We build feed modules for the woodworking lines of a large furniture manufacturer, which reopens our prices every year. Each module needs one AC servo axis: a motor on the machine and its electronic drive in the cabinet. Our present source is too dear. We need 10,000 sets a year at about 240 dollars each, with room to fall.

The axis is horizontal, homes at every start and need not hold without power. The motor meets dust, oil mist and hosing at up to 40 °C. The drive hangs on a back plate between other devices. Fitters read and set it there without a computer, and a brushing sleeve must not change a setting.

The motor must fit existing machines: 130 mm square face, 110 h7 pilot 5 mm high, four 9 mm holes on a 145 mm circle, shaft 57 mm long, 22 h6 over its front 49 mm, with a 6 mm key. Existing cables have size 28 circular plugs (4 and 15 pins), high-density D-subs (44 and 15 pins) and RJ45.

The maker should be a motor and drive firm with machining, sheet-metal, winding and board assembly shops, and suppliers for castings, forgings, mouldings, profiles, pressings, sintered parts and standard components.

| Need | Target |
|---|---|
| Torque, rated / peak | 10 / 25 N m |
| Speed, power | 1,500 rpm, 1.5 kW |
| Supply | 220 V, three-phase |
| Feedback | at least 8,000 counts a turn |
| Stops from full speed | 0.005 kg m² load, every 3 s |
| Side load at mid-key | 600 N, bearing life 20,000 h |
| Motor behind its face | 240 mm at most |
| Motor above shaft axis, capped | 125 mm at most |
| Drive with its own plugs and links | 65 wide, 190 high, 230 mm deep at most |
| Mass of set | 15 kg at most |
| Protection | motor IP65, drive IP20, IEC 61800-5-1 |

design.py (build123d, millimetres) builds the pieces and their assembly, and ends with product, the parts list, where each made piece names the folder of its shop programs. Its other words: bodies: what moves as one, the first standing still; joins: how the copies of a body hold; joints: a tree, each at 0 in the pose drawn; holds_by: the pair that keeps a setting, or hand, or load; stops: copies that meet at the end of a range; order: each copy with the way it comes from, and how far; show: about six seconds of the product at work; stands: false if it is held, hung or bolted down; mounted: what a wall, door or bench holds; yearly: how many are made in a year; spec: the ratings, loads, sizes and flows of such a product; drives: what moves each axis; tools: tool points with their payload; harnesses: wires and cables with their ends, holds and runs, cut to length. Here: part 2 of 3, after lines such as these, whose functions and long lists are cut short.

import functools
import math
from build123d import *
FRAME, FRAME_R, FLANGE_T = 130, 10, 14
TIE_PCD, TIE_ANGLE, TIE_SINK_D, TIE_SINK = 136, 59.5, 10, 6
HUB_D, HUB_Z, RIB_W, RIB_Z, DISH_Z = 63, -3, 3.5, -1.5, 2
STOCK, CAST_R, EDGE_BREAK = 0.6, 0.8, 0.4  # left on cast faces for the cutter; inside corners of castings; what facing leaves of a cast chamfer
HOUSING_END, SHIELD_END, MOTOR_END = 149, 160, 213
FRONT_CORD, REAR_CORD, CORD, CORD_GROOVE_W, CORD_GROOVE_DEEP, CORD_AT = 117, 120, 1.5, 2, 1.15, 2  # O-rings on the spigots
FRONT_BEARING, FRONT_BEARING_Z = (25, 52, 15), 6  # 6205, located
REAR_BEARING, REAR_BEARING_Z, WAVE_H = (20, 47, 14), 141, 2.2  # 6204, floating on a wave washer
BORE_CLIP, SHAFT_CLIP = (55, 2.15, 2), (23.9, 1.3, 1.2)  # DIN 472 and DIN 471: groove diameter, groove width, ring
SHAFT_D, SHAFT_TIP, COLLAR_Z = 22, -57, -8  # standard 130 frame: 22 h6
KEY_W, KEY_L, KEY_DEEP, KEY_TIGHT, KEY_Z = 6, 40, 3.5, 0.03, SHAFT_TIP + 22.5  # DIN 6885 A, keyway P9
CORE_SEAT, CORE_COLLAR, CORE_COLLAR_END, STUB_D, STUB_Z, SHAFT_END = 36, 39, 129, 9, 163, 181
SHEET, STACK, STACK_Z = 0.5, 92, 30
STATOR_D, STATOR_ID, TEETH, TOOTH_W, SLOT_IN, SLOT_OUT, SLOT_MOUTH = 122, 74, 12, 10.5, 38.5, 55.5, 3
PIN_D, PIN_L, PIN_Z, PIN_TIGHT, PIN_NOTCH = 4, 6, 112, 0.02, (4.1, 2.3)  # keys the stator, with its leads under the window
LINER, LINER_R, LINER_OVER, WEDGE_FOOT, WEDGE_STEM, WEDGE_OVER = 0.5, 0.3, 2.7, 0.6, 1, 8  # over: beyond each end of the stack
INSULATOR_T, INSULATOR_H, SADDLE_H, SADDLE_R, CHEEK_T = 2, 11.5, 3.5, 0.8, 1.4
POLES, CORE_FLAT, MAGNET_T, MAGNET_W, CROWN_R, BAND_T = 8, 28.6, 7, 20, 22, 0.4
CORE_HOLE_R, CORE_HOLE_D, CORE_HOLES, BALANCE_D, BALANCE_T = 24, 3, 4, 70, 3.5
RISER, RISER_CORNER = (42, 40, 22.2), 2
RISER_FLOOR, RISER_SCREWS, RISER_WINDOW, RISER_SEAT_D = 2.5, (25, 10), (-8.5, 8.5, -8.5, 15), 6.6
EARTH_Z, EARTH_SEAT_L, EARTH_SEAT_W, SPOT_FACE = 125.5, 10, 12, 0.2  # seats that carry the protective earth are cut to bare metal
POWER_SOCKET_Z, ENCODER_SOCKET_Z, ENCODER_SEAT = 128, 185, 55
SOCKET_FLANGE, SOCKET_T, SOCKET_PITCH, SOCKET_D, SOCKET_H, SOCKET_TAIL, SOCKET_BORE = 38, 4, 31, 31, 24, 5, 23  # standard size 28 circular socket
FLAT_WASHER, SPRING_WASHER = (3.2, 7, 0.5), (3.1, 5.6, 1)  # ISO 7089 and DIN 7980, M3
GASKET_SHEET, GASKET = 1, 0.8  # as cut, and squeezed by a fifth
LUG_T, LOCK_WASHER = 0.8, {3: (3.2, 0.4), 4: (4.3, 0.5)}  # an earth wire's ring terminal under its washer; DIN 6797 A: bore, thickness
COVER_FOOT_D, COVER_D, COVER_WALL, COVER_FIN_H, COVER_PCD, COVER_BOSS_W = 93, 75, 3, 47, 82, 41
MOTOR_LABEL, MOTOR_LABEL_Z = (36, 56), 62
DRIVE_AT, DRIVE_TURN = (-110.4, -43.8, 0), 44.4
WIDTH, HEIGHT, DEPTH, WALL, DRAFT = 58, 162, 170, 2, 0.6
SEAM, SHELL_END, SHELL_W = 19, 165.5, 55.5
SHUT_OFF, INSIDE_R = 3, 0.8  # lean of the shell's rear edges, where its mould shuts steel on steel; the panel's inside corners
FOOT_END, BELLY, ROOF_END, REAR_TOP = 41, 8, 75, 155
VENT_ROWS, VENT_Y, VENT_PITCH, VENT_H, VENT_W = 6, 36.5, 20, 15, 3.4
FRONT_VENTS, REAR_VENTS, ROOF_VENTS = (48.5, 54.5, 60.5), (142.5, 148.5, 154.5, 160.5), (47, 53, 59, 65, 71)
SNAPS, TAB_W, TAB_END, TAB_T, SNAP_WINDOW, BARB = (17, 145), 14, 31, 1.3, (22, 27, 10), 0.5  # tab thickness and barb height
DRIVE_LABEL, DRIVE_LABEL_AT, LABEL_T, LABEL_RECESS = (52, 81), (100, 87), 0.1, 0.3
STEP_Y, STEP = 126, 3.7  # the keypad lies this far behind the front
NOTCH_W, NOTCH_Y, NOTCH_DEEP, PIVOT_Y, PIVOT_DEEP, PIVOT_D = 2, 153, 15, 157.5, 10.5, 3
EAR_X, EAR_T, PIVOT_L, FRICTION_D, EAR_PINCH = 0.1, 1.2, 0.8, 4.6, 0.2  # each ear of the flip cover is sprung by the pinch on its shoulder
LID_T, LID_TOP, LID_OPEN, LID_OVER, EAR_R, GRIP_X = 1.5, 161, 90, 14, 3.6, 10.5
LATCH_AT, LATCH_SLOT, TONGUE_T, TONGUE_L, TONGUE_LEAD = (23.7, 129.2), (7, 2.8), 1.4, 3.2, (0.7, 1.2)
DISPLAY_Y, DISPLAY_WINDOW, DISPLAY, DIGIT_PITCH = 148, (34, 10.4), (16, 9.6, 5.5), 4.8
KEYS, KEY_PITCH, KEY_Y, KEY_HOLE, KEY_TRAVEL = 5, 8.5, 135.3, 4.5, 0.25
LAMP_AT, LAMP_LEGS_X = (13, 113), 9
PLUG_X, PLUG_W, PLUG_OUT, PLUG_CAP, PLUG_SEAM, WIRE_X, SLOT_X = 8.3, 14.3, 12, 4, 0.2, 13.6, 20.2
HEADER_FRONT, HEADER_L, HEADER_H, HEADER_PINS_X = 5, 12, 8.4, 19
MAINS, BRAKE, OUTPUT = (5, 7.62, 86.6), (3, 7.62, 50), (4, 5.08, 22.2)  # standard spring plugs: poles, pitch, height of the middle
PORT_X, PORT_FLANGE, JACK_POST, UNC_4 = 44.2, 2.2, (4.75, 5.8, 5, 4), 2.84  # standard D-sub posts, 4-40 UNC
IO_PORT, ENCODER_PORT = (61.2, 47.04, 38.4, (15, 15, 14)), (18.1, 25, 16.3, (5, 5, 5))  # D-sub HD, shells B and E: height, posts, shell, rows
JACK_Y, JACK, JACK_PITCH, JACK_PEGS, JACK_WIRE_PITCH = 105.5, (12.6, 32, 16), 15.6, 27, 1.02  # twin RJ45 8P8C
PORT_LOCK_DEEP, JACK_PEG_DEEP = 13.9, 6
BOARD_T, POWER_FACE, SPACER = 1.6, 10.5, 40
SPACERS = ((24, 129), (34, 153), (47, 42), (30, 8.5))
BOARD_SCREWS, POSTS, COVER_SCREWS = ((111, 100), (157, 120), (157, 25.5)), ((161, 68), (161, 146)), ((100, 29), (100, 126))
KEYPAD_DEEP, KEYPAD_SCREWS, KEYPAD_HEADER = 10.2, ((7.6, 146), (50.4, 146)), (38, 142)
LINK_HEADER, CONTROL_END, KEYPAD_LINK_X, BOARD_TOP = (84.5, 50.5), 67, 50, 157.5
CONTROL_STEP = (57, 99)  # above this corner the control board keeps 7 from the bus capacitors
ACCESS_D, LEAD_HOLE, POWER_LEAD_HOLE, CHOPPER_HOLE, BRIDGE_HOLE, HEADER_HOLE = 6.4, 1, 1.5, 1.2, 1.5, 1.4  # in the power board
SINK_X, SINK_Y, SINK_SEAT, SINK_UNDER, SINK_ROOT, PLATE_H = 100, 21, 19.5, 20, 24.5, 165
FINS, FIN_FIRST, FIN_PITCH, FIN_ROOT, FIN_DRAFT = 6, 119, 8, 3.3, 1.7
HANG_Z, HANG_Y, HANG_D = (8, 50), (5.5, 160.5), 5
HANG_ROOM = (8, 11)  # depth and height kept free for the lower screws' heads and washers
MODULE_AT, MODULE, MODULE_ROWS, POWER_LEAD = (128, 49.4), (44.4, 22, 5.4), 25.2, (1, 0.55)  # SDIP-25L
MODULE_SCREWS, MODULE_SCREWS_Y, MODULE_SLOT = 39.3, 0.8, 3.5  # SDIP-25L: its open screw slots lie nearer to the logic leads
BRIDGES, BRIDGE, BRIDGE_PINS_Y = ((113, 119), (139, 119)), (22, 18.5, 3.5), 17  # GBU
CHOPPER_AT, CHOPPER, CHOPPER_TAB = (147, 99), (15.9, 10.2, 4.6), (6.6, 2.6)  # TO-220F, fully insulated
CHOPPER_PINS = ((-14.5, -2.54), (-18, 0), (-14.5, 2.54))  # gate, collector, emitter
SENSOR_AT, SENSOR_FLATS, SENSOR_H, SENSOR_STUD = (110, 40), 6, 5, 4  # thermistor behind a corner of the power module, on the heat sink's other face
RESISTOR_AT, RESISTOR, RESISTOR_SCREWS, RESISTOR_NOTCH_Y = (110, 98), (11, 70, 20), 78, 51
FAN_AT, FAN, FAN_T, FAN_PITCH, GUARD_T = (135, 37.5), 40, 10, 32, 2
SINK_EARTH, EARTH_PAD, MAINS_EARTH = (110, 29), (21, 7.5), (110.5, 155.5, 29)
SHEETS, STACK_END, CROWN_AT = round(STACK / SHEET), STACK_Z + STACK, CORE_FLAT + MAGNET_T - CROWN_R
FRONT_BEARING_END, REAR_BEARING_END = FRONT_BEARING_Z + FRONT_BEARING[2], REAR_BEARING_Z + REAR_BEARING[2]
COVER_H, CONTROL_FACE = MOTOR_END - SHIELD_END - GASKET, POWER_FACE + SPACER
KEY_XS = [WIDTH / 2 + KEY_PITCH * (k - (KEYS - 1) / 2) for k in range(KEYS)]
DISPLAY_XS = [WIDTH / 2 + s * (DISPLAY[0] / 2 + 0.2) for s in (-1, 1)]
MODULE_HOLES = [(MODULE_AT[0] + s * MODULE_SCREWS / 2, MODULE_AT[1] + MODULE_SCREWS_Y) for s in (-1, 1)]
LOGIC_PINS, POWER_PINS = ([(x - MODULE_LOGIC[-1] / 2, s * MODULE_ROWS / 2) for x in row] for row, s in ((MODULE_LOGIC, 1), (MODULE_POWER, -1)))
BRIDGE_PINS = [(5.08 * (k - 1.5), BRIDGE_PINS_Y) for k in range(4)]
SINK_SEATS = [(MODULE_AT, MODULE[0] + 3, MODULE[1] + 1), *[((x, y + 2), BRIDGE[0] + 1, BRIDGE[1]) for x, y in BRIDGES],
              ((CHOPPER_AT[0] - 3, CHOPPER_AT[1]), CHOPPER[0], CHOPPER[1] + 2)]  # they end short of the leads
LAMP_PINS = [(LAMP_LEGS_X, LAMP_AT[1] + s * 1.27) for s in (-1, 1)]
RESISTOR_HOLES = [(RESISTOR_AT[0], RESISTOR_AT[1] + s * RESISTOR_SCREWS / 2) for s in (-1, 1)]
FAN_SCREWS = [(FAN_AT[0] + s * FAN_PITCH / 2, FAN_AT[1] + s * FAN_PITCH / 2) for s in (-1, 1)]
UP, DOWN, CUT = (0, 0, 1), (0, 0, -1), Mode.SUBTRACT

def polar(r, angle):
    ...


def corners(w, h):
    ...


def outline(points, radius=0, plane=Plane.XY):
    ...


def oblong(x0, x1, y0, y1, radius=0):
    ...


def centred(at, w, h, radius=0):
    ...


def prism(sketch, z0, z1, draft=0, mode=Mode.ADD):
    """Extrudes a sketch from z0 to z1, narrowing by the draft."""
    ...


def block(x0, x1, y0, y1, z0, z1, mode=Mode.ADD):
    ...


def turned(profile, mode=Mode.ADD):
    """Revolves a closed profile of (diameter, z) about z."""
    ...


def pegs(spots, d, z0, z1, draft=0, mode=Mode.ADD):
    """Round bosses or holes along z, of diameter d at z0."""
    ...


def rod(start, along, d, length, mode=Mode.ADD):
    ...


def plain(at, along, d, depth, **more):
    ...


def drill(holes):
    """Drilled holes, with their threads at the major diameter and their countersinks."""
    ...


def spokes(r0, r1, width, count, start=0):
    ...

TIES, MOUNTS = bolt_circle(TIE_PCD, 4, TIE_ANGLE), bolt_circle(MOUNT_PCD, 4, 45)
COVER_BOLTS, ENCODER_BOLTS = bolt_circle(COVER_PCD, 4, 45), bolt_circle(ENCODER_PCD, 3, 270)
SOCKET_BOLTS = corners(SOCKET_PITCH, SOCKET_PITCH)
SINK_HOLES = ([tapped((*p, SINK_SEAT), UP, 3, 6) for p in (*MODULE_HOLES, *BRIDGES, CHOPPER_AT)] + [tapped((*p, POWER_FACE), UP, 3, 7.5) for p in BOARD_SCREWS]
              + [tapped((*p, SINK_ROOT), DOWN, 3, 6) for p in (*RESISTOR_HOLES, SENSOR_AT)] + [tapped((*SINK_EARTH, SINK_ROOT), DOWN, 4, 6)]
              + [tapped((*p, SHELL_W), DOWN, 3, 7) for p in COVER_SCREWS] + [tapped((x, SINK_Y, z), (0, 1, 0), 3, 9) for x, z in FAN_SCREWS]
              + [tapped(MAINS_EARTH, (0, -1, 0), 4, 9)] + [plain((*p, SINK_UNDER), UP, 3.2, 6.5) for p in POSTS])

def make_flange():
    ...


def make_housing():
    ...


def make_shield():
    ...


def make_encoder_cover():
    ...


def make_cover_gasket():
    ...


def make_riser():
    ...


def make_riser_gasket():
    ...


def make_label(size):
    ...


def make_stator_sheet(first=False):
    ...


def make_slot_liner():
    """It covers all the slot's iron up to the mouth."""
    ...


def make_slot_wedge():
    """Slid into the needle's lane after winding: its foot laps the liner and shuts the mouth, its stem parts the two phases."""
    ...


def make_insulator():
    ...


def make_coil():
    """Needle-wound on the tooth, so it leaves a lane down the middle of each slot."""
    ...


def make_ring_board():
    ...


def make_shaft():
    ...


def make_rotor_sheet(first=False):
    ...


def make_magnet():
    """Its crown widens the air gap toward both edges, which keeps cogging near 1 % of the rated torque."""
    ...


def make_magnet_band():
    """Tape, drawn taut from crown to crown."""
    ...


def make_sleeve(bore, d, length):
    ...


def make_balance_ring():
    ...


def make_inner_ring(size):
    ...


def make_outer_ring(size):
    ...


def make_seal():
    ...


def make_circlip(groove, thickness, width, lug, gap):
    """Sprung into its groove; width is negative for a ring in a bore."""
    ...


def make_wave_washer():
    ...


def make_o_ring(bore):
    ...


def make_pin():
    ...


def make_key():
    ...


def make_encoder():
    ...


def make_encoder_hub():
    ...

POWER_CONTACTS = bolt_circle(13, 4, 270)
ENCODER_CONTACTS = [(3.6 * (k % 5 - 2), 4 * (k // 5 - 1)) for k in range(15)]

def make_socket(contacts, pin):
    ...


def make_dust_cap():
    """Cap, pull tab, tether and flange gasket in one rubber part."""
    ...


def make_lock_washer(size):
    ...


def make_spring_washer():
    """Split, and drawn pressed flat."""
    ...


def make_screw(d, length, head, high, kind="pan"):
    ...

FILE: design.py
# ---- Drive: chassis and case
@functools.cache
def sink_casting():
    plate, fins = SHELL_END + 0.1, [FIN_FIRST + FIN_PITCH * k for k in range(FINS)]
    with BuildPart() as casting:
        for end in (0, WIDTH):
            prism(oblong(plate, DEPTH + 0.9, 0, PLATE_H), SINK_UNDER, end, 1.1)  # mounting plate
        prism(oblong(SINK_X - 1, plate + 2, SINK_Y - STOCK, REAR_TOP, 1.5), SINK_UNDER, SINK_ROOT, 2.3)  # base
        with BuildSketch(mode=Mode.PRIVATE) as comb:
            add([oblong(x - FIN_ROOT / 2, x + FIN_ROOT / 2, SINK_Y + 0.5, REAR_TOP - 0.5, 1.2) for x in (SINK_X + 1.2, *fins)])
            add([centred(p, 12, 10) for p in POSTS], mode=CUT)
        prism(comb.sketch, SINK_ROOT, SHELL_W, FIN_DRAFT)
        prism(centred((SINK_X, RESISTOR_NOTCH_Y), 14, 14, 2), SHELL_W, SINK_ROOT + 4, 2, CUT)  # way for the leads of resistor and thermistor
        pegs(COVER_SCREWS, 8.2, SINK_UNDER, SHELL_W, FIN_DRAFT)
        x, y, z = MAINS_EARTH
        prism(oblong(x - 4.8, x + 4.8, y - 14.5, y + 2 * STOCK, 1), SINK_UNDER, z + 5, FIN_DRAFT)  # terminal for the supply's earth wire
        (near, _), (far, _) = FAN_SCREWS
        prism(oblong(near - 4, near + 4, SINK_Y - STOCK, SINK_Y + 13, 1.5), SINK_UNDER, SINK_UNDER - 2, 7)
        prism(oblong(far - 3.8, far + 3.8, SINK_Y - 1.5, SINK_Y + 15, 1.5), SINK_UNDER, WIDTH - 0.5, 1.6)
        for seat in SINK_SEATS:
            prism(centred(*seat, 2), SINK_UNDER, SINK_SEAT - STOCK, 10)
        pegs(BOARD_SCREWS, 7.4, SINK_UNDER, POWER_FACE - STOCK, 3)
        roots = casting.edges().filter_by(Axis.Y).filter_by_position(Axis.Z, SINK_ROOT - 0.01, SINK_ROOT + 0.01).filter_by_position(Axis.X, SINK_X + 2, SHELL_END - 2)
        fillet(roots.filter_by(lambda edge: edge.length > 50), CAST_R)
    return casting.part


def make_heat_sink():
    with BuildPart() as sink:
        add(sink_casting())
        block(DEPTH, DEPTH + 2, -1, PLATE_H + 1, -1, WIDTH + 1, CUT)
        block(SINK_X - 6, SHELL_END - 7, SINK_Y - 3, SINK_Y, POWER_FACE, WIDTH, CUT)  # fan seat
        block(SINK_X, FIN_FIRST, MAINS_EARTH[1], PLATE_H, 0, WIDTH, CUT)  # earth seat
        for seat in SINK_SEATS:
            prism(centred(*seat), SINK_SEAT, SINK_SEAT - 1, mode=CUT)
        pegs(BOARD_SCREWS, 8, POWER_FACE, POWER_FACE - 1, mode=CUT)
        with BuildSketch(Plane.YZ.offset(DEPTH)):
            with Locations(*[(HANG_Y[1], z) for z in HANG_Z]):
                Circle(HANG_D / 2)
            with Locations(*[(0, z) for z in HANG_Z]):
                SlotCenterToCenter(2 * HANG_Y[0], HANG_D)
        extrude(amount=-5, mode=CUT)
        drill(SINK_HOLES)
    return sink.part


def case_outline(inset=0, front=SEAM, rear=SHELL_END):
    roof = HEIGHT - (HEIGHT - REAR_TOP) * (rear - ROOF_END) / (SHELL_END - ROOF_END)
    return outline([(front, inset), (FOOT_END - inset, inset), (FOOT_END + 1 - inset, BELLY + inset), (rear, BELLY + inset), (rear, roof - inset),
                    (ROOF_END, HEIGHT - inset), (front, HEIGHT - inset)])


def vents(columns):
    with BuildSketch() as slots:
        with Locations(*[(x, VENT_Y + VENT_PITCH * k) for x in columns for k in range(VENT_ROWS)]):
            Rectangle(VENT_W, VENT_H)
    return slots.sketch


def snap_seats(face, way):
    """Recesses for the panel's tabs in the side wall at z = face, each with its barb; way points into the case."""
    floor, (near, far, wide) = face + way * TAB_T, SNAP_WINDOW
    for y in SNAPS:
        prism(oblong(SEAM + 0.7, TAB_END + 2, y - TAB_W / 2 - 2, y + TAB_W / 2 + 2), floor, floor + way * 1.6, 2)
        block(SEAM - 1, TAB_END + 0.6, y - TAB_W / 2 - 0.3, y + TAB_W / 2 + 0.3, face, floor, CUT)
        barb = [(near + 0.3, floor), (far - 0.25, floor), (far - 0.25, floor - way * BARB), (far - 1.5, floor - way * BARB)]
        extrude(outline(barb, plane=Plane.XZ.offset(-y)), amount=wide / 2 - 0.3, both=True)


def roof_vents(y0, y1):
    with BuildPart() as slots:
        for x in ROOF_VENTS:
            block(x - VENT_W / 2, x + VENT_W / 2, y0, y1, 16, SHELL_W - 8)
    return slots.part


def shell_form(inset):
    """The shell's outside, or with an inset the room in it."""
    with BuildPart() as form:
        prism(case_outline(inset, SEAM - 2 * inset, SHELL_END + 2 * inset), SHELL_W, inset, DRAFT)
        if inset:
            fillet(form.faces().sort_by(Axis.Z)[0].edges(), 0.8)
    return form.part


def shell_openings():
    """What is left open at the rear: over the fins, under the fan, at the lower screws and toward the mounting plate."""
    edges = ((SINK_X - 1.5, HEIGHT / 2, 2 * HEIGHT, SINK_UNDER), (FAN_AT[0] - FAN / 2 - 0.5, -HEIGHT, HEIGHT / 2, FAN_AT[1] - FAN / 2 - 0.5),
             (SHELL_END - HANG_ROOM[0], -HEIGHT, HANG_ROOM[1] + 1.5, WALL), (SHELL_END - 0.6, -HEIGHT, 2 * HEIGHT, 0))
    with BuildPart() as openings:
        for x, y0, y1, z in edges:
            prism(oblong(x, 2 * DEPTH, y0, y1), z, SHELL_W, -SHUT_OFF)
    return openings.part


def make_shell():
    under = POWER_FACE - BOARD_T
    with BuildPart() as shell:
        add(shell_form(0))
        add(shell_form(WALL), mode=CUT)
        add(shell_openings(), mode=CUT)
        prism(centred(DRIVE_LABEL_AT, DRIVE_LABEL[0] + 1.2, DRIVE_LABEL[1] + 1.2, 2), 0, LABEL_RECESS, 10, CUT)
        prism(vents(FRONT_VENTS + REAR_VENTS), 0, WALL, 2, CUT)
        add(roof_vents(-1, PLATE_H), mode=CUT)
        snap_seats(0, 1)
        pegs(SPACERS, 7.6, WALL, under, 1)
        pegs(SPACERS, 4, under, WALL, 0, CUT)
        pegs(POSTS, 6.2, WALL, SINK_UNDER, DRAFT)
        pegs(POSTS, 2.3, SINK_UNDER, SINK_UNDER - 10, 0.5, CUT)
    return shell.part


def make_side_cover():
    with BuildPart() as cover:
        with BuildSketch(mode=Mode.PRIVATE) as plate:
            add(case_outline(rear=FAN_AT[0] - FAN / 2 - 1))
            add(oblong(SINK_X, FIN_FIRST + 1, SINK_Y + 0.5, REAR_TOP))  # keeps fingers off the braking resistor
        prism(plate.sketch, SHELL_W, WIDTH, 1)
        for x0, x1, y in ((TAB_END + 4, ROOF_END - 1, HEIGHT - WALL - 1.5), (FOOT_END + 2, SINK_X + 8, BELLY + WALL + 0.15)):
            prism(oblong(x0, x1, y, y + 1.35), SHELL_W, SHELL_W - 2, 3)  # lips inside the shell's walls
        prism(vents(FRONT_VENTS + tuple(x + 26 for x in FRONT_VENTS)), WIDTH, SHELL_W, 2, CUT)
        snap_seats(WIDTH, -1)
        drill([plain((*p, WIDTH), DOWN, 3.4, 3, countersink=6.7) for p in COVER_SCREWS])
    return cover.part


def poles(plug):
    """Heights of a plug's poles, from the top."""
    count, pitch, middle = plug
    return [middle + pitch * ((count - 1) / 2 - k) for k in range(count)]


def plug_ends(plug):
    return poles(plug)[-1] - 2.8, poles(plug)[0] + 4.1


def d_shape(at, length, wide, radius):
    """The outline of a D-sub shell, its long side to the left."""
    lean = wide * math.tan(math.radians(10))
    return outline([(at[0] + x, at[1] + y) for x, y in ((-wide / 2, -length / 2), (wide / 2, lean - length / 2), (wide / 2, length / 2 - lean), (-wide / 2, length / 2))], radius)


def port_posts(port):
    return [(PORT_X, port[0] + s * port[1] / 2) for s in (-1, 1)]


def panel_form(inset):
    """The panel's outside, or with an inset the room in it."""
    with BuildPart() as form:
        prism(oblong(inset, WIDTH - inset, inset, HEIGHT - inset, 1.5 * INSIDE_R if inset else 0.8), -SEAM, -inset, DRAFT)
        if not inset:
            fillet(form.faces().sort_by(Axis.Z)[-1].edges(), 0.5)
        prism(oblong(-5, WIDTH + 5, STEP_Y - inset - 0.1, PLATE_H), 1, -STEP - inset, 1, CUT)
        if inset:
            keypad, front = form.faces().filter_by(Plane.XY).sort_by(Axis.Z)[1:]
            fillet(front.edges() + keypad.edges().sort_by(Axis.Y)[1:], INSIDE_R)
        for x in (0, WIDTH):
            prism(oblong(x - NOTCH_W - inset - 0.1, x + NOTCH_W + inset + 0.1, NOTCH_Y - inset, PLATE_H), -STEP, -NOTCH_DEEP - inset, DRAFT, CUT)
    return form.part


def pivot_stub():
    """Along z from the panel's side: a pin with a ramp on its +x side, on a shoulder with a lead-in."""
    face = EAR_X + EAR_T - (PIVOT_DEEP - STEP) * math.tan(math.radians(DRAFT)) - EAR_PINCH
    tip, d = face - PIVOT_L, PIVOT_D - 0.2
    with BuildPart() as stub:
        turned([(0, tip), (d, tip), (d, face), (FRICTION_D, face), (FRICTION_D + 1.4, face + 0.5), (FRICTION_D + 1.4, NOTCH_W + 1), (0, NOTCH_W + 1)])
        extrude(outline([(d / 2 - 1.1, tip), (d / 2, face - 0.1), (d, face - 0.1), (d, tip)], plane=Plane.XZ), amount=d, both=True, mode=CUT)
    return stub.part


def make_panel():
    near, far, wide = SNAP_WINDOW
    with BuildPart() as panel:
        add(panel_form(0))
        add(panel_form(WALL), mode=CUT)
        with BuildSketch():
            add([oblong(PLUG_X - 0.3, PLUG_X + PLUG_W + 0.3, plug_ends(p)[0] - 0.3, plug_ends(p)[1] + 0.3) for p in (MAINS, BRAKE, OUTPUT)])
            add(centred((CONTROL_FACE - JACK[0] / 2, JACK_Y), JACK[0] + 0.6, JACK[1] + 0.6))
            for port in (IO_PORT, ENCODER_PORT):
                add(centred((PORT_X, port[0]), 10.6, port[2] + 2.6, 3))
                with Locations((PORT_X, port[0])):
                    SlotCenterToCenter(port[1], 6, rotation=90)
            with Locations(LAMP_AT):
                Circle(1.7)
        extrude(amount=-WALL, mode=CUT)
        with BuildSketch(Plane.XY.offset(-STEP)):
            add([centred((WIDTH / 2, DISPLAY_Y), *DISPLAY_WINDOW), centred(LATCH_AT, *LATCH_SLOT)])
            with Locations(*[(x, KEY_Y) for x in KEY_XS]):
                Circle(KEY_HOLE / 2)
        extrude(amount=-WALL, mode=CUT)
        pegs(KEYPAD_SCREWS, 4.8, -STEP - WALL, -KEYPAD_DEEP, 1)
        pegs(KEYPAD_SCREWS, 1.7, -KEYPAD_DEEP, -STEP - 1.1, 0.5, CUT)
        for x, way in ((0, 1), (WIDTH, -1)):
            for y in SNAPS:
                prism(centred((x + way * TAB_T / 2, y), TAB_T, TAB_W), -SEAM, -TAB_END, 0.5)
                block(x - 2, x + 2, y - wide / 2, y + wide / 2, -near, -far, CUT)
            add(Plane((x, PIVOT_Y, -PIVOT_DEEP), x_dir=UP, z_dir=(way, 0, 0)) * pivot_stub())
    return panel.part


LID_LOW = STEP_Y + 0.3


def lid_form():
    with BuildPart() as form:
        prism(oblong(0, WIDTH, LID_LOW, LID_TOP), -STEP, 0, 1)
    return form.part


def make_flip_cover():
    """Drawn shut. Its ears ride up the ramps of the panel's pins and pinch their shoulders, so that it stays where it is put."""
    with BuildPart() as tongue:
        prism(centred((LATCH_AT[0], LATCH_AT[1] + (LATCH_SLOT[1] - TONGUE_T) / 2), LATCH_SLOT[0] - 1.2, TONGUE_T), -LID_T, -STEP - TONGUE_L, 1)
        tip = tongue.faces().sort_by(Axis.Z)[0]
        chamfer(tip.edges().sort_by(Axis.Y)[-1], *TONGUE_LEAD, reference=tip)  # leads it under the slot's upper edge
    with BuildPart() as cover:
        add(lid_form())
        prism(oblong(LID_T, WIDTH - LID_T, LID_LOW + LID_T - 0.3, PLATE_H), -STEP, -LID_T, 1, CUT)
        for x in (EAR_X, WIDTH - EAR_X - EAR_T):
            with BuildSketch(Plane.YZ.offset(x)):
                add(outline([(PIVOT_Y - EAR_R, -PIVOT_DEEP), (PIVOT_Y + EAR_R - 0.4, -PIVOT_DEEP), (LID_TOP - 0.1, -STEP), (PIVOT_Y - EAR_R - 0.4, -STEP)]))
                with Locations((PIVOT_Y - 0.2, -PIVOT_DEEP)):
                    Circle(EAR_R - 0.2)
                with Locations((PIVOT_Y, -PIVOT_DEEP)):
                    Circle(PIVOT_D / 2, mode=CUT)
            extrude(amount=EAR_T, dir=(1, 0, 0))
        prism(oblong(EAR_X + EAR_T, WIDTH - EAR_X - EAR_T, NOTCH_Y - 1, PLATE_H), -STEP, -NOTCH_DEEP, -DRAFT, CUT)
        add(tongue.part)
        with BuildSketch(Plane.XZ.offset(-LID_LOW - 0.1)):  # finger grip
            with BuildLine():
                ThreePointArc((GRIP_X - 5, 0), (GRIP_X, 2.8), (GRIP_X + 5, 0))
                Line((GRIP_X + 5, 0), (GRIP_X - 5, 0))
            make_face()
        extrude(amount=1.2, dir=(0, 1, 0))
    return cover.part


def make_fan_guard():
    with BuildPart() as guard:
        with BuildSketch():
            RectangleRounded(FAN, FAN, 3)
            for r in (18.5, 13.5, 8.5):
                Circle(r, mode=CUT)
                Circle(r - 3.4)
            add(spokes(2, FAN / 2 - 0.5, 2, 4, 45))
            with Locations(*corners(FAN_PITCH, FAN_PITCH)):
                Circle(1.7, mode=CUT)
        extrude(amount=GUARD_T)
    return guard.part


# ---- Drive: boards
def shifted(spots, at):
    return [(x + at[0], y + at[1]) for x, y in spots]


def make_power_board():
    low, top, rear = BELLY + WALL + 1.5, REAR_TOP - 3.5, SHELL_END - 1.5
    with BuildPart() as board:
        with BuildSketch() as flat:
            add(outline([(HEADER_FRONT + 0.5, 4), (FOOT_END - 4, 4), (FOOT_END - 4, low), (rear, low), (rear, top - 10), (rear - 7, top - 10), (rear - 7, top),
                         (SINK_X, top), (SINK_X - 15, BOARD_TOP), (15, BOARD_TOP), (15, STEP_Y - 3), (HEADER_FRONT + 0.5, STEP_Y - 3)]))
            add(centred((rear, POSTS[0][1]), 13, 8), mode=CUT)
            fillet(flat.vertices(), 1)
        extrude(amount=BOARD_T)
        pegs(SPACERS + BOARD_SCREWS, 3.2, 0, BOARD_T, mode=CUT)
        pegs([*MODULE_HOLES, *BRIDGES, CHOPPER_AT], ACCESS_D, 0, BOARD_T, mode=CUT)  # the screws of module, rectifiers and chopper pass through
        pegs(shifted(LOGIC_PINS, MODULE_AT) + LAMP_PINS, LEAD_HOLE, 0, BOARD_T, mode=CUT)
        pegs(shifted(POWER_PINS, MODULE_AT), POWER_LEAD_HOLE, 0, BOARD_T, mode=CUT)
        pegs(shifted(CHOPPER_PINS, CHOPPER_AT), CHOPPER_HOLE, 0, BOARD_T, mode=CUT)
        pegs([p for at in BRIDGES for p in shifted(BRIDGE_PINS, at)], BRIDGE_HOLE, 0, BOARD_T, mode=CUT)
        pegs([(HEADER_PINS_X, y) for p in (MAINS, BRAKE, OUTPUT) for y in poles(p)], HEADER_HOLE, 0, BOARD_T, mode=CUT)
    return board.part


PORT_LOCKS = [(-PORT_LOCK_DEEP, y) for port in (IO_PORT, ENCODER_PORT) for _, y in port_posts(port)]
JACK_LOCKS = [(-JACK_PEG_DEEP, JACK_Y + s * JACK_PEGS / 2) for s in (-1, 1)]


def make_control_board():
    """Its parts face the power board, so its x runs forward."""
    edge = [(3, 2.6), (FOOT_END - 4, 2.6), (FOOT_END - 4, BELLY + 4), (CONTROL_END, BELLY + 4), (CONTROL_END, sum(CONTROL_STEP) - CONTROL_END), CONTROL_STEP,
            (CONTROL_STEP[0], BOARD_TOP), (SEAM - 1, BOARD_TOP), (SEAM - 1, STEP_Y - 3), (3, STEP_Y - 3)]
    with BuildPart() as board:
        prism(outline([(-x, y) for x, y in edge], 1), 0, BOARD_T)
        pegs([(-x, y) for x, y in SPACERS] + PORT_LOCKS + JACK_LOCKS, 3.2, 0, BOARD_T, mode=CUT)
    return board.part


def make_display_board():
    with BuildPart() as board:
        prism(oblong(4.6, WIDTH - 4.6, STEP_Y + 1.5, HEIGHT - 5, 1), 0, BOARD_T)
        pegs(KEYPAD_SCREWS, 2.4, 0, BOARD_T, mode=CUT)
    return board.part


# ---- Drive: bought parts
def make_plug(plug):
    (low, high), joint = plug_ends(plug), PLUG_OUT - PLUG_CAP
    with BuildPart() as body:
        block(PLUG_X, PLUG_X + PLUG_W, low, high, -HEADER_FRONT, PLUG_OUT)
        chamfer(body.faces().sort_by(Axis.Z)[-1].edges(), 0.4)
        block(PLUG_X, PLUG_X + 1, low, high, joint, PLUG_OUT, CUT)
        block(PLUG_X, PLUG_X + 1.4, low, high, joint, joint + PLUG_SEAM, CUT)  # seam of the front cap
        for y0, y1 in ((low, low + 0.7), (high - 0.7, high)):
            block(PLUG_X, PLUG_X + 2.2, y0, y1, 2, PLUG_OUT, CUT)
        block(PLUG_X + 3, PLUG_X + PLUG_W - 3, high - 0.5, high, 2, PLUG_OUT - 2, CUT)
        block(WIRE_X + 3, WIRE_X + 3.8, high - 0.5, high, 2, joint - 2)  # rib on the end plate
        for y in poles(plug)[:-1]:  # seams between the poles
            y -= plug[1] / 2
            block(PLUG_X, PLUG_X + PLUG_SEAM, y - PLUG_SEAM / 2, y + PLUG_SEAM / 2, 0, joint, CUT)
            block(PLUG_X, PLUG_X + PLUG_W, y - PLUG_SEAM / 2, y + PLUG_SEAM / 2, PLUG_OUT - 0.1, PLUG_OUT, CUT)
        for y in poles(plug):
            drill([plain((WIRE_X, y, PLUG_OUT), DOWN, 3.6, 9, countersink=4.5)])
            prism(centred((SLOT_X, y), 3, 3.2), PLUG_OUT, PLUG_OUT - 8, mode=CUT)
            block(POWER_FACE + 1.1, POWER_FACE + HEADER_H - 1.1, y - 1.82, y + 1.82, -HEADER_FRONT, -HEADER_FRONT - 8)
    return body.part


def make_header(plug):
    with BuildPart() as header:
        block(HEADER_FRONT, HEADER_FRONT + HEADER_L, *plug_ends(plug), 0, HEADER_H)
        for y in poles(plug):
            block(HEADER_FRONT, HEADER_FRONT + 8.5, y - 1.8, y + 1.8, 1.1, HEADER_H - 1.1, CUT)
            block(HEADER_FRONT + HEADER_L, HEADER_PINS_X + 0.6, y - 0.6, y + 0.6, 3.4, 4.6)
        pegs([(HEADER_PINS_X, y) for y in poles(plug)], 1.1, 3.5, -3.2)
    return header.part


def make_lever():
    with BuildPart() as lever:
        block(-1.5, 1.5, -1.62, 1.62, -6, 6)
        prism(outline([(-1.5, -1.9), (5, -1.9), (5, 6), (2.2, 6), (2.2, 1.9), (-1.5, 1.9)], 0.8), 4, 8)
    return lever.part


def make_port_shell(port):
    at = (PORT_X, port[0])
    with BuildPart() as shell:
        prism(centred(at, 12.4, port[1] + 5.8, 1), -PORT_FLANGE - 0.8, -PORT_FLANGE)
        prism(d_shape(at, port[2] + 0.8, 7.9, 2.4), -PORT_FLANGE, 4)
        prism(d_shape(at, port[2] - 0.4, 6.7, 1.8), -PORT_FLANGE - 0.8, 4, mode=CUT)
        pegs(port_posts(port), 3.1, -PORT_FLANGE - 0.8, 0, mode=CUT)
    return shell.part


def make_port_insert(port):
    at, back = (PORT_X, port[0]), -PORT_FLANGE - 0.8
    with BuildPart() as insert:
        prism(centred(at, 2 * (CONTROL_FACE - PORT_X), port[1] + 5.8), back, -18)
        prism(d_shape(at, port[2] - 0.4, 6.7, 1.8), back, 4)
        pegs([(PORT_X + 2 * (row - 1), port[0] + 2.29 * (k - (port[3][0] - 1) / 2 + (0.25, -0.25, 0.25)[row])) for row, count in enumerate(port[3]) for k in range(count)], 1.2, 4, 0, mode=CUT)
        pegs(port_posts(port), UNC_4, back, back - 6, mode=CUT)
        for _, y in port_posts(port):
            rod((CONTROL_FACE, y, -PORT_LOCK_DEEP), (1, 0, 0), 3, 2.6)
    return insert.part


def make_jack_post():
    flats, length, stud, deep = JACK_POST
    with BuildPart() as post:
        with BuildSketch():
            RegularPolygon(flats / 2, 6, major_radius=False)
        extrude(amount=length)
        turned([(0, 0), (1.2 * flats, 0), (1.2 * flats, length - 0.5), (flats - 0.1, length), (0, length)], Mode.INTERSECT)
        pegs([(0, 0)], UNC_4, 0, -stud)
        pegs([(0, 0)], UNC_4, length, length - deep, mode=CUT)
    return post.part


JACK_X, JACK_FLOOR = CONTROL_FACE - JACK[0], CONTROL_FACE - 1.7
JACK_MOUTHS = [JACK_Y + s * JACK_PITCH / 2 for s in (1, -1)]
JACK_LAMP, JACK_LAMP_X, JACK_LAMP_Y = (2, 2.6), JACK_X + 1.6, 5.4


def make_jack_shield():
    with BuildPart() as shield:
        block(JACK_X, CONTROL_FACE, JACK_Y - JACK[1] / 2, JACK_Y + JACK[1] / 2, 0.3, -JACK[2])
        block(JACK_X + 0.3, CONTROL_FACE, JACK_Y - JACK[1] / 2 + 0.3, JACK_Y + JACK[1] / 2 - 0.3, 0, 0.3 - JACK[2], CUT)
        for y in JACK_MOUTHS:
            block(JACK_X + 0.6, CONTROL_FACE - 1.5, y - 6.4, y + 6.4, 0, 0.3, CUT)
            block(JACK_X + 0.6, JACK_X + 3, y - 7.2, y + 7.2, 0, 0.3, CUT)  # round the lamps
            block(JACK_X, JACK_X + 1, y - 2.6, y + 2.6, 0, 0.3, CUT)  # for the plug's latch
            for s in (-1, 1):
                prism(centred((JACK_X + JACK[0] / 2, y + s * 6.3), 2.6, 0.6), 0, 0.3)  # fingers that meet the plug's screen
    return shield.part


def make_jack_body():
    with BuildPart() as body:
        block(JACK_X + 0.3, CONTROL_FACE, JACK_Y - JACK[1] / 2 + 0.3, JACK_Y + JACK[1] / 2 - 0.3, 0, 0.3 - JACK[2])
        for y in JACK_MOUTHS:
            block(CONTROL_FACE - 8.6, JACK_FLOOR, y - 5.95, y + 5.95, 0, -13, CUT)
            block(JACK_X + 1, CONTROL_FACE - 8, y - 3.1, y + 3.1, 0, -13, CUT)
            for s in (-1, 1):
                prism(centred((JACK_LAMP_X, y + s * JACK_LAMP_Y), *JACK_LAMP), 0, -3, mode=CUT)
        for z, y in JACK_LOCKS:
            rod((CONTROL_FACE, y, z), (1, 0, 0), 3, 2.6)
    return body.part


def make_jack_contacts():
    """Eight spring wires that rise from the floor of a mouth; one solid with their carrier."""
    wire = [(0, -1.5), (-0.35, -1.5), (-3.35, -12.5), (-3, -12.5)]
    with BuildPart() as contacts:
        block(-3.6, 0, -4.2, 4.2, -12.3, -13)
        for k in range(8):
            extrude(outline(wire, plane=Plane.XZ.offset(JACK_WIRE_PITCH * (k - 3.5))), amount=0.2, both=True)
    return contacts.part


def make_jack_lamp():
    with BuildPart() as lamp:
        prism(centred((0, 0), *JACK_LAMP, 0.4), 0.2, -3)
    return lamp.part


def segments():
    with BuildSketch() as digits:
        with GridLocations(DIGIT_PITCH, 1, 3, 1):
            with Locations(*[(0.1 * y, y) for y in (-2.9, 0, 2.9)]):
                Rectangle(2, 0.6)
            with Locations(*[(x + 0.1 * y, y) for x, y in corners(2.9, 2.9)]):
                Rectangle(0.6, 2.3, rotation=-6)
            with Locations((2.1, -3)):
                Rectangle(0.5, 0.5)
    return digits.sketch

def make_digits():
    """The milky resin that fills a display from behind and shows as its segments."""
    with BuildPart() as resin:
        prism(centred((0, 0), DISPLAY[0] - 1.2, DISPLAY[1] - 1.2), 0, DISPLAY[2] - 1)
        prism(segments(), DISPLAY[2] - 1, DISPLAY[2])
    return resin.part


def make_display():
    with BuildPart() as display:
        prism(centred((0, 0), *DISPLAY[:2]), 0, DISPLAY[2])
        add(make_digits(), mode=CUT)
    return display.part


TACT_SWITCH_W = 6  # body, both ways
TACT_SWITCH_H = 7  # height of the button's top over the board
TACT_SWITCH_HB = 3.5  # height of the body over the board
TACT_SWITCH_BUTTON = 3.5  # button diameter
TACT_SWITCH_RIM = 7  # height of the button's round part; below H if a square head for a cap stands on it
TACT_SWITCH_SQ = 0.0  # side of the square head, 0 if none
TACT_SWITCH_PX = 8  # terminals apart along x, middle of hole or pad
TACT_SWITCH_PY = 4.5  # terminals apart along y
TACT_SWITCH_LEG = 0.7  # terminal width
TACT_SWITCH_PIN = 0  # terminal length below the board's top, 0 for surface mount
TACT_SWITCH_SPAN = 9  # width over the terminals


def make_tact_switch_body():
    side, pin = TACT_SWITCH_W / 2, TACT_SWITCH_PX / 2
    leg = [(side - 0.3, 1), (side - 0.3, 1.3), (side + 0.7, 1.3), (side + 0.7, 0.3), (TACT_SWITCH_SPAN / 2, 0.3), (TACT_SWITCH_SPAN / 2, 0), (side + 0.4, 0), (side + 0.4, 1)]
    if TACT_SWITCH_PIN:  # kinked, so that it holds in the board until it is soldered
        leg = [(side - 0.3, 1), (side - 0.3, 1.3), (pin + 0.15, 1.3), (pin + 0.15, 0), (TACT_SWITCH_SPAN / 2, -1), (pin + 0.15, -2), (pin + 0.1, -TACT_SWITCH_PIN),
               (pin - 0.1, -TACT_SWITCH_PIN), (pin - 0.15, -2), (TACT_SWITCH_SPAN / 2 - 0.3, -1), (pin - 0.15, 0), (pin - 0.15, 1)]
    with BuildPart() as body:
        with Locations((0, 0, (TACT_SWITCH_HB - 0.4) / 2)):
            Box(TACT_SWITCH_W, TACT_SWITCH_W, TACT_SWITCH_HB - 0.4)
        with Locations((0, 0, TACT_SWITCH_HB - 0.2)):
            Box(TACT_SWITCH_W - 0.3, TACT_SWITCH_W - 0.3, 0.4)  # the steel cover
        with Locations(*[(s * 0.38 * TACT_SWITCH_W, t * 0.38 * TACT_SWITCH_W, TACT_SWITCH_HB + 0.1) for s in (-1, 1) for t in (-1, 1)]):
            Cylinder(0.07 * TACT_SWITCH_W, 0.2)  # the pegs that rivet it on
        with Locations((0, 0, TACT_SWITCH_HB)):
            Cylinder(TACT_SWITCH_BUTTON / 2 + 0.1, 2.6, mode=Mode.SUBTRACT)
        for y in (-TACT_SWITCH_PY / 2, TACT_SWITCH_PY / 2):
            with BuildSketch(Plane.XZ.offset(y)):
                with BuildLine():
                    Polyline(*leg, close=True)
                make_face()
                mirror(about=Plane.YZ)
            extrude(amount=TACT_SWITCH_LEG / 2, both=True)
    return body.part


def make_tact_switch_button():
    with BuildPart() as button:
        with Locations((0, 0, TACT_SWITCH_HB - 0.8)):
            Cylinder(TACT_SWITCH_BUTTON / 2, TACT_SWITCH_RIM - TACT_SWITCH_HB + 0.8, align=(Align.CENTER, Align.CENTER, Align.MIN))
        chamfer(button.faces().sort_by(Axis.Z)[-1].edges(), 0.15)
        if TACT_SWITCH_SQ:
            with Locations((0, 0, (TACT_SWITCH_RIM + TACT_SWITCH_H) / 2)):
                Box(TACT_SWITCH_SQ, TACT_SWITCH_SQ, TACT_SWITCH_H - TACT_SWITCH_RIM)  # a cap presses onto it
    return button.part


HEXAGON_STANDOFF_MALE_M = 3  # both threads, major diameter
HEXAGON_STANDOFF_MALE_PITCH = 0.5  # thread pitch
HEXAGON_STANDOFF_MALE_L = 40  # length of the hexagon, the height that it gives
HEXAGON_STANDOFF_MALE_STUD = 6  # stud length
HEXAGON_STANDOFF_MALE_AF = 5.5  # width across flats
HEXAGON_STANDOFF_MALE_DEPTH = 6  # female thread depth


def make_hexagon_standoff_male_standoff():
    up, down = (Align.CENTER, Align.CENTER, Align.MIN), (Align.CENTER, Align.CENTER, Align.MAX)
    with BuildPart() as standoff:
        Cylinder(0.59 * HEXAGON_STANDOFF_MALE_AF, HEXAGON_STANDOFF_MALE_L, align=up)
        chamfer(standoff.edges().filter_by(GeomType.CIRCLE), 0.08 * HEXAGON_STANDOFF_MALE_AF)  # turned ends, which cut the hexagon's corners
        with BuildSketch():
            RegularPolygon(HEXAGON_STANDOFF_MALE_AF / 2, 6, major_radius=False, rotation=30)
        extrude(amount=HEXAGON_STANDOFF_MALE_L, mode=Mode.INTERSECT)
        with Locations((0, 0, HEXAGON_STANDOFF_MALE_L)):
            Cylinder(HEXAGON_STANDOFF_MALE_M / 2, HEXAGON_STANDOFF_MALE_DEPTH, align=down, mode=Mode.SUBTRACT)  # female thread, at its major diameter
        Cylinder(HEXAGON_STANDOFF_MALE_M / 2 - 0.65 * HEXAGON_STANDOFF_MALE_PITCH, 1.5 * HEXAGON_STANDOFF_MALE_PITCH, align=down)  # undercut
        with Locations((0, 0, -1.5 * HEXAGON_STANDOFF_MALE_PITCH)):
            Cylinder(HEXAGON_STANDOFF_MALE_M / 2, HEXAGON_STANDOFF_MALE_STUD - 1.5 * HEXAGON_STANDOFF_MALE_PITCH, align=down)  # stud
        chamfer(standoff.edges().group_by(Axis.Z)[0], 0.6 * HEXAGON_STANDOFF_MALE_PITCH)
    return standoff.part


def make_lamp():
    y, z = LAMP_AT[1], LAMP_AT[0] - POWER_FACE
    with BuildPart() as lamp:
        rod((0, y, z), (1, 0, 0), 3, 5)
        fillet(lamp.edges().sort_by(Axis.X)[0], 1.4)
        rod((4.2, y, z), (1, 0, 0), 3.8, 1)
        for x, leg in LAMP_PINS:
            block(5, x + 0.25, leg - 0.25, leg + 0.25, z - 0.25, z + 0.25)
            block(x - 0.25, x + 0.25, leg - 0.25, leg + 0.25, z, -3)
    return lamp.part


def make_module():
    """Its cooling face lies on z = 0; the leads go down to the board."""
    with BuildPart() as module:
        prism(centred((0, 0), *MODULE[:2], 1), 0, -MODULE[2])
        with BuildSketch():
            with Locations(*[(s * MODULE[0] / 2, MODULE_SCREWS_Y) for s in (-1, 1)]):
                SlotCenterToCenter(MODULE[0] - MODULE_SCREWS, MODULE_SLOT)
        extrude(amount=-MODULE[2], mode=CUT)
        with BuildSketch(Plane.XY.offset(-3.5)):
            with Locations(*[(x, y - math.copysign(0.8, y)) for x, y in LOGIC_PINS + POWER_PINS]):
                Rectangle(POWER_LEAD[0], 2.4)
        extrude(amount=0.5)
        tips = POWER_FACE - SINK_SEAT - 3
        pegs(LOGIC_PINS, 0.7, -3.5, tips)
        for pin in POWER_PINS:
            prism(centred(pin, *POWER_LEAD), -3.5, tips)
    return module.part


def make_bridge():
    with BuildPart() as bridge:
        prism(centred((0, 3), *BRIDGE[:2], 1), 0, -BRIDGE[2])
        pegs([(0, 0)], 3.4, 0, -BRIDGE[2], mode=CUT)
        for x, y in BRIDGE_PINS:
            block(x - 0.7, x + 0.7, 10, y + 0.7, -2.5, -3)
        pegs(BRIDGE_PINS, 1.2, -3, POWER_FACE - SINK_SEAT - 3)
    return bridge.part


def make_chopper():
    (length, wide, thick), (tab, tab_t) = CHOPPER, CHOPPER_TAB
    with BuildPart() as transistor:
        block(tab / 2 - length, tab / 2, -wide / 2, wide / 2, 0, -tab_t)
        block(tab / 2 - length, -tab / 2, -wide / 2, wide / 2, 0, -thick)
        pegs([(0, 0)], 3.2, 0, -thick, mode=CUT)
        for x, y in CHOPPER_PINS:
            block(x - 0.25, -tab, y - 0.45, y + 0.45, -tab_t, -tab_t - 0.5)
            prism(centred((x, y), 0.5, 0.9), -tab_t, POWER_FACE - SINK_SEAT - 2.5)
    return transistor.part


def make_thermistor():
    with BuildPart() as probe:
        with BuildSketch():
            RegularPolygon(SENSOR_FLATS / 2, 6, major_radius=False)
        extrude(amount=SENSOR_H)
        pegs([(0, 0)], 3, 0, -SENSOR_STUD)
    return probe.part


def make_resistor():
    w, length, h = RESISTOR
    with BuildPart() as resistor:
        prism(centred((0, 0), w, length), 0, h)
        chamfer(resistor.edges().filter_by(Axis.Y).group_by(Axis.Z)[-1], 1)
        prism(centred((0, 0), w, RESISTOR_SCREWS + 7, 2), 0, 1.5)
        pegs([(0, s * RESISTOR_SCREWS / 2) for s in (-1, 1)], 3.4, 0, 1.5, mode=CUT)
    return resistor.part


def make_fan_frame():
    with BuildPart() as frame:
        prism(centred((0, 0), FAN, FAN, 3.4), 0, FAN_T)
        pegs([(0, 0)], FAN - 2.6, 0, FAN_T, mode=CUT)
        pegs([(0, 0)], 21, 0, 2)
        pegs([(0, 0)], 6, 2, 8)
        prism(spokes(10, FAN / 2 - 1, 3.6, 3, 180), 0, 2)
        pegs(corners(FAN_PITCH, FAN_PITCH), 3.5, 0, FAN_T, mode=CUT)
    return frame.part


def make_fan_rotor():
    with BuildPart() as rotor:
        with BuildSketch(*[Plane((0, 0, 6), (*polar(1, 360 / 7 * k + 90), 0), (*polar(1, 360 / 7 * k), 0)).offset(9) for k in range(7)]):
            Rectangle(8.5, 0.8, rotation=42)
        extrude(amount=8.7)
        pegs([(0, 0)], 21, 2.4, FAN_T - 0.5)
        pegs([(0, 0)], 6.1, 2.4, 8, mode=CUT)
    return rotor.part


# ---- Places
MOTOR = Plane((0, 0, FRAME / 2), x_dir=(-1, 0, 0), z_dir=(0, 1, 0)).location
RISER_FOOT, FRAME_EARTH = Pos(0, POWER_SOCKET_Z, FRAME + GASKET), Pos(0, EARTH_Z, FRAME - SPOT_FACE)
RISER_SEATS = [RISER_FOOT * Pos(*p, RISER_FLOOR - SPOT_FACE) for p in corners(*RISER_SCREWS)]
POWER_SEAT, SIGNAL_SEAT = RISER_FOOT * Pos(0, 0, RISER[2]), Pos(0, ENCODER_SOCKET_Z, FRAME / 2 + ENCODER_SEAT)
SOCKET_SEATS = [seat * Pos(*p, SOCKET_T) for seat in (POWER_SEAT, SIGNAL_SEAT) for p in SOCKET_BOLTS]
DRIVE = Location(DRIVE_AT, (0, 0, DRIVE_TURN))
FRONT, SIDE = DRIVE * Plane.XZ.location, DRIVE * Plane.YZ.location
POWER, KEYPAD = SIDE * Pos(0, 0, POWER_FACE), FRONT * Pos(0, 0, -KEYPAD_DEEP)
FAN_SEAT = SIDE * Pos(FAN_AT[0], SINK_Y, FAN_AT[1]) * Rot(90, 0, 0)
HUB_SEAT, LUG_SEAT, EARTH_SEAT = MOTOR * Pos(0, 0, SHAFT_END + 4), SIDE * Pos(*SINK_EARTH, SINK_ROOT + LUG_T), SIDE * Pos(*MAINS_EARTH) * Rot(-90, 0, 0)
PIVOT = Pos(0, PIVOT_Y, -PIVOT_DEEP)
OVER, SQUEEZED = Rot(180, 0, 0), Pos(0, 0, (GASKET - GASKET_SHEET) / 2)

if __name__ == "__main__":
    stator_sheet, rotor_sheet = make_stator_sheet(), make_rotor_sheet()
    liner, wedge, insulator, coil = make_slot_liner(), make_slot_wedge(), make_insulator(), make_coil()
    magnet, balance_ring, dust_cap, bridge, jack_lamp = make_magnet(), make_balance_ring(), make_dust_cap(), make_bridge(), make_jack_lamp()
    display, digits, switch, button = make_display(), make_digits(), make_tact_switch_body(), make_tact_switch_button()
    spacer, jack_post, insert = make_hexagon_standoff_male_standoff(), make_jack_post(), make_sleeve(3, 4, -4)
    m4_washer, on_m4_washer = make_lock_washer(4), Pos(0, 0, LOCK_WASHER[4][1])
    m3_washer, flat_washer, spring_washer, contacts = make_lock_washer(3), make_sleeve(*FLAT_WASHER), make_spring_washer(), make_jack_contacts()
    m3x6, m3x8, m3x10, m3x12, m3x20 = (make_screw(3, length, 5.6, 2.4) for length in (6, 8, 10, 12, 20))
    m4x6, m4x8 = (make_screw(4, length, 8, 3.1) for length in (6, 8))
    m4x12, m4x55 = (make_screw(4, length, 7, 4, "cap") for length in (12, 55))
    m5x16, m5x20 = (make_screw(5, length, 8.5, 5, "cap") for length in (16, 20))
    sunk_screw, case_screw, keypad_screw = make_screw(3, 8, 6.7, 1.86, "sunk"), make_screw(2.9, 13, 5.5, 2.4, "tapping"), make_screw(2.2, 6.5, 4.2, 1.8, "tapping")
    assembly = Compound(children=[
        MOTOR * make_housing(),  # Housing-1
        MOTOR * make_flange(),  # Front flange-1
        MOTOR * make_shield(),  # Rear shield-1
        *[MOTOR * Pos(*p, TIE_SINK) * OVER * m5x20 for p in TIES],  # Flange screw
        *[MOTOR * Pos(*p, SHIELD_END - TIE_SINK) * m5x16 for p in TIES],  # Shield screw
        MOTOR * Pos(0, 0, FLANGE_T + CORD_AT) * make_o_ring(FRONT_CORD),  # Front O-ring-1
        MOTOR * Pos(0, 0, HOUSING_END - CORD_AT) * make_o_ring(REAR_CORD),  # Rear O-ring-1
        MOTOR * Pos(0, 0, STACK_Z) * make_stator_sheet(first=True),  # Stator end lamination-1
        *[MOTOR * Pos(0, 0, STACK_Z + SHEET * k) * stator_sheet for k in range(1, SHEETS)],  # Stator lamination
        *[MOTOR * Location((0, 0, STACK_Z - LINER_OVER), 360 / TEETH * (k + 0.5)) * liner for k in range(TEETH)],  # Slot liner
        *[MOTOR * Location((0, 0, STACK_Z - WEDGE_OVER), 360 / TEETH * (k + 0.5)) * wedge for k in range(TEETH)],  # Slot wedge
        MOTOR * Pos(0, 0, STACK_Z) * OVER * insulator,  # End insulator-1
        MOTOR * Pos(0, 0, STACK_END) * insulator,  # End insulator-2
        *[MOTOR * Location((0, 0, STACK_Z + STACK / 2), 360 / TEETH * k) * coil for k in range(TEETH)],  # Stator coil
        MOTOR * Pos(0, 0, STACK_END + INSULATOR_H) * make_ring_board(),  # Connection ring-1
        Pos(0, PIN_Z, FRAME - PIN_L) * make_pin(),  # Stator pin-1
        MOTOR * make_shaft(),  # Shaft-1
        Pos(0, KEY_Z, FRAME / 2 + SHAFT_D / 2 - KEY_DEEP) * make_key(),  # Shaft key-1
        MOTOR * Pos(0, 0, STACK_Z) * make_rotor_sheet(first=True),  # Rotor end lamination-1
        *[MOTOR * Pos(0, 0, STACK_Z + SHEET * k) * rotor_sheet for k in range(1, SHEETS)],  # Rotor lamination
        *[MOTOR * Location((0, 0, STACK_Z), 360 / POLES * k) * magnet for k in range(POLES)],  # Rotor magnet
        MOTOR * Pos(0, 0, STACK_Z) * make_magnet_band(),  # Magnet band-1
        *[MOTOR * Pos(0, 0, z) * balance_ring for z in (STACK_END, STACK_Z - BALANCE_T)],  # Balance ring
        MOTOR * Pos(0, 0, FRONT_BEARING_Z) * make_inner_ring(FRONT_BEARING),  # Front bearing inner-1
        MOTOR * Pos(0, 0, FRONT_BEARING_Z) * make_outer_ring(FRONT_BEARING),  # Front bearing outer-1
        MOTOR * Pos(0, 0, REAR_BEARING_Z) * make_inner_ring(REAR_BEARING),  # Rear bearing inner-1
        MOTOR * Pos(0, 0, REAR_BEARING_Z) * make_outer_ring(REAR_BEARING),  # Rear bearing outer-1
        MOTOR * Pos(0, 0, FRONT_BEARING_END) * make_circlip(BORE_CLIP[0], BORE_CLIP[2], -4.2, 6, 16),  # Bore circlip-1
        MOTOR * Pos(0, 0, FRONT_BEARING_Z - SHAFT_CLIP[2]) * make_circlip(SHAFT_CLIP[0], SHAFT_CLIP[2], 2.6, 4, 17),  # Shaft circlip-1
        MOTOR * Pos(0, 0, REAR_BEARING_END) * make_wave_washer(),  # Wave washer-1
        MOTOR * Pos(0, 0, HUB_Z) * make_seal(),  # Shaft seal-1
        MOTOR * make_encoder(),  # Encoder-1
        MOTOR * make_encoder_hub(),  # Encoder hub-1
        HUB_SEAT * m4_washer,  # Hub lock washer-1
        HUB_SEAT * on_m4_washer * m4x12,  # Hub screw-1
        *[MOTOR * Pos(*p, SHIELD_END + 0.5) * m3x6 for p in ENCODER_BOLTS],  # Encoder screw
        MOTOR * Pos(0, 0, SHIELD_END) * SQUEEZED * make_cover_gasket(),  # Cover gasket-1
        MOTOR * Pos(0, 0, SHIELD_END + GASKET) * make_encoder_cover(),  # Encoder cover-1
        *[MOTOR * Pos(*p, SHIELD_END + GASKET + COVER_FIN_H) * m4x55 for p in COVER_BOLTS],  # Cover screw
        RISER_FOOT * Pos(0, 0, -GASKET) * SQUEEZED * make_riser_gasket(),  # Riser gasket-1
        RISER_FOOT * make_riser(),  # Socket riser-1
        *[seat * m3_washer for seat in RISER_SEATS],  # Riser lock washer
        *[seat * Pos(0, 0, LOCK_WASHER[3][1]) * m3x8 for seat in RISER_SEATS],  # Riser screw
        FRAME_EARTH * Pos(0, 0, LUG_T) * m4_washer,  # Motor earth lock washer-1
        FRAME_EARTH * Pos(0, 0, LUG_T) * on_m4_washer * m4x6,  # Motor earth screw-1
        POWER_SEAT * make_socket(POWER_CONTACTS, 2.5),  # Power socket-1
        POWER_SEAT * dust_cap,  # Power socket cap-1
        SIGNAL_SEAT * make_socket(ENCODER_CONTACTS, 1),  # Encoder socket-1
        SIGNAL_SEAT * dust_cap,  # Encoder socket cap-1
        *[seat * flat_washer for seat in SOCKET_SEATS],  # Socket washer
        *[seat * Pos(0, 0, FLAT_WASHER[2]) * spring_washer for seat in SOCKET_SEATS],  # Socket spring washer
        *[seat * Pos(0, 0, FLAT_WASHER[2] + SPRING_WASHER[2]) * m3x12 for seat in SOCKET_SEATS],  # Socket screw
        Pos(0, MOTOR_LABEL_Z, FRAME) * make_label(MOTOR_LABEL),  # Motor label-1
        SIDE * make_heat_sink(),  # Heat sink-1
        SIDE * make_shell(),  # Shell-1
        SIDE * make_side_cover(),  # Side cover-1
        FRONT * make_panel(),  # Front panel-1
        FRONT * PIVOT * Rot(-LID_OPEN, 0, 0) * PIVOT.inverse() * make_flip_cover(),  # Flip cover-1
        SIDE * Pos(*DRIVE_LABEL_AT, LABEL_RECESS - LABEL_T) * make_label(DRIVE_LABEL),  # Drive label-1
        *[SIDE * Pos(*p, SINK_ROOT) * case_screw for p in POSTS],  # Shell screw
        *[SIDE * Pos(*p, WIDTH) * sunk_screw for p in COVER_SCREWS],  # Side cover screw
        SIDE * Pos(*MODULE_AT, SINK_SEAT) * make_module(),  # Power module-1
        *[SIDE * Pos(*p, SINK_SEAT - MODULE[2]) * OVER * m3x10 for p in MODULE_HOLES],  # Module screw
        *[SIDE * Pos(*p, SINK_SEAT) * bridge for p in BRIDGES],  # Rectifier
        *[SIDE * Pos(*p, SINK_SEAT - BRIDGE[2]) * OVER * m3x8 for p in BRIDGES],  # Rectifier screw
        SIDE * Pos(*CHOPPER_AT, SINK_SEAT) * make_chopper(),  # Chopper transistor-1
        SIDE * Pos(*CHOPPER_AT, SINK_SEAT - CHOPPER_TAB[1]) * OVER * m3x8,  # Chopper screw-1
        SIDE * Pos(*SENSOR_AT, SINK_ROOT) * make_thermistor(),  # Thermistor-1
        SIDE * Pos(*RESISTOR_AT, SINK_ROOT) * make_resistor(),  # Braking resistor-1
        *[SIDE * Pos(*p, SINK_ROOT + 1.5) * m3x6 for p in RESISTOR_HOLES],  # Resistor screw
        LUG_SEAT * m4_washer,  # Drive earth lock washer-1
        LUG_SEAT * on_m4_washer * m4x6,  # Drive earth screw-1
        EARTH_SEAT * m4_washer,  # Drive earth lock washer-2
        EARTH_SEAT * on_m4_washer * m4x8,  # Mains earth screw-1
        FAN_SEAT * make_fan_frame(),  # Fan frame-1
        FAN_SEAT * make_fan_rotor(),  # Fan rotor-1
        FAN_SEAT * Pos(0, 0, FAN_T) * make_fan_guard(),  # Fan guard-1
        *[SIDE * Pos(x, SINK_Y - FAN_T - GUARD_T, z) * Rot(90, 0, 0) * m3x20 for x, z in FAN_SCREWS],  # Fan screw
        POWER * Pos(0, 0, -BOARD_T) * make_power_board(),  # Power board-1
        *[POWER * Pos(*p, -BOARD_T) * OVER * m3x8 for p in BOARD_SCREWS],  # Power board screw
        POWER * make_header(MAINS),  # Mains header-1
        POWER * make_header(BRAKE),  # Resistor header-1
        POWER * make_header(OUTPUT),  # Output header-1
        POWER * make_lamp(),  # Power lamp-1
        FRONT * make_plug(MAINS),  # Mains plug-1
        FRONT * make_plug(BRAKE),  # Resistor plug-1
        FRONT * make_plug(OUTPUT),  # Output plug-1
        FRONT * Pos(SLOT_X, BRAKE[2], PLUG_OUT) * make_lever(),  # Release lever-1
        *[POWER * Pos(*p, -BOARD_T) * insert for p in SPACERS],  # Insert
        *[POWER * Pos(*p, 0) * spacer for p in SPACERS],  # Spacer
        SIDE * Pos(0, 0, CONTROL_FACE + BOARD_T) * Rot(0, 180, 0) * make_control_board(),  # Control board-1
        *[SIDE * Pos(*p, CONTROL_FACE + BOARD_T) * m3x6 for p in SPACERS],  # Control board screw
        FRONT * make_port_shell(IO_PORT),  # CN3 shell-1
        FRONT * make_port_insert(IO_PORT),  # CN3 body-1
        FRONT * make_port_shell(ENCODER_PORT),  # CN4 shell-1
        FRONT * make_port_insert(ENCODER_PORT),  # CN4 body-1
        *[FRONT * Pos(*p, -PORT_FLANGE) * jack_post for port in (IO_PORT, ENCODER_PORT) for p in port_posts(port)],  # Jack post
        FRONT * make_jack_shield(),  # RJ45 shield-1
        FRONT * make_jack_body(),  # RJ45 body-1
        *[FRONT * Pos(JACK_FLOOR, y) * contacts for y in JACK_MOUTHS],  # RJ45 contacts
        *[FRONT * Pos(JACK_LAMP_X, y + JACK_LAMP_Y) * jack_lamp for y in JACK_MOUTHS],  # RJ45 green lens
        *[FRONT * Pos(JACK_LAMP_X, y - JACK_LAMP_Y) * jack_lamp for y in JACK_MOUTHS],  # RJ45 yellow lens
        KEYPAD * Pos(0, 0, -BOARD_T) * make_display_board(),  # Display board-1
        *[KEYPAD * Pos(*p, -BOARD_T) * OVER * keypad_screw for p in KEYPAD_SCREWS],  # Display board screw
        *[KEYPAD * Pos(x, DISPLAY_Y) * display for x in DISPLAY_XS],  # Display
        *[KEYPAD * Pos(x, DISPLAY_Y) * digits for x in DISPLAY_XS],  # Display segments
        *[KEYPAD * Location((x, KEY_Y), 90) * switch for x in KEY_XS],  # Key switch
        *[KEYPAD * Pos(x, KEY_Y) * button for x in KEY_XS],  # Key button
    ])


# ---- Product
def spot(frame, *p):
    return [round(v, 3) for v in (frame * Pos(*p)).position]
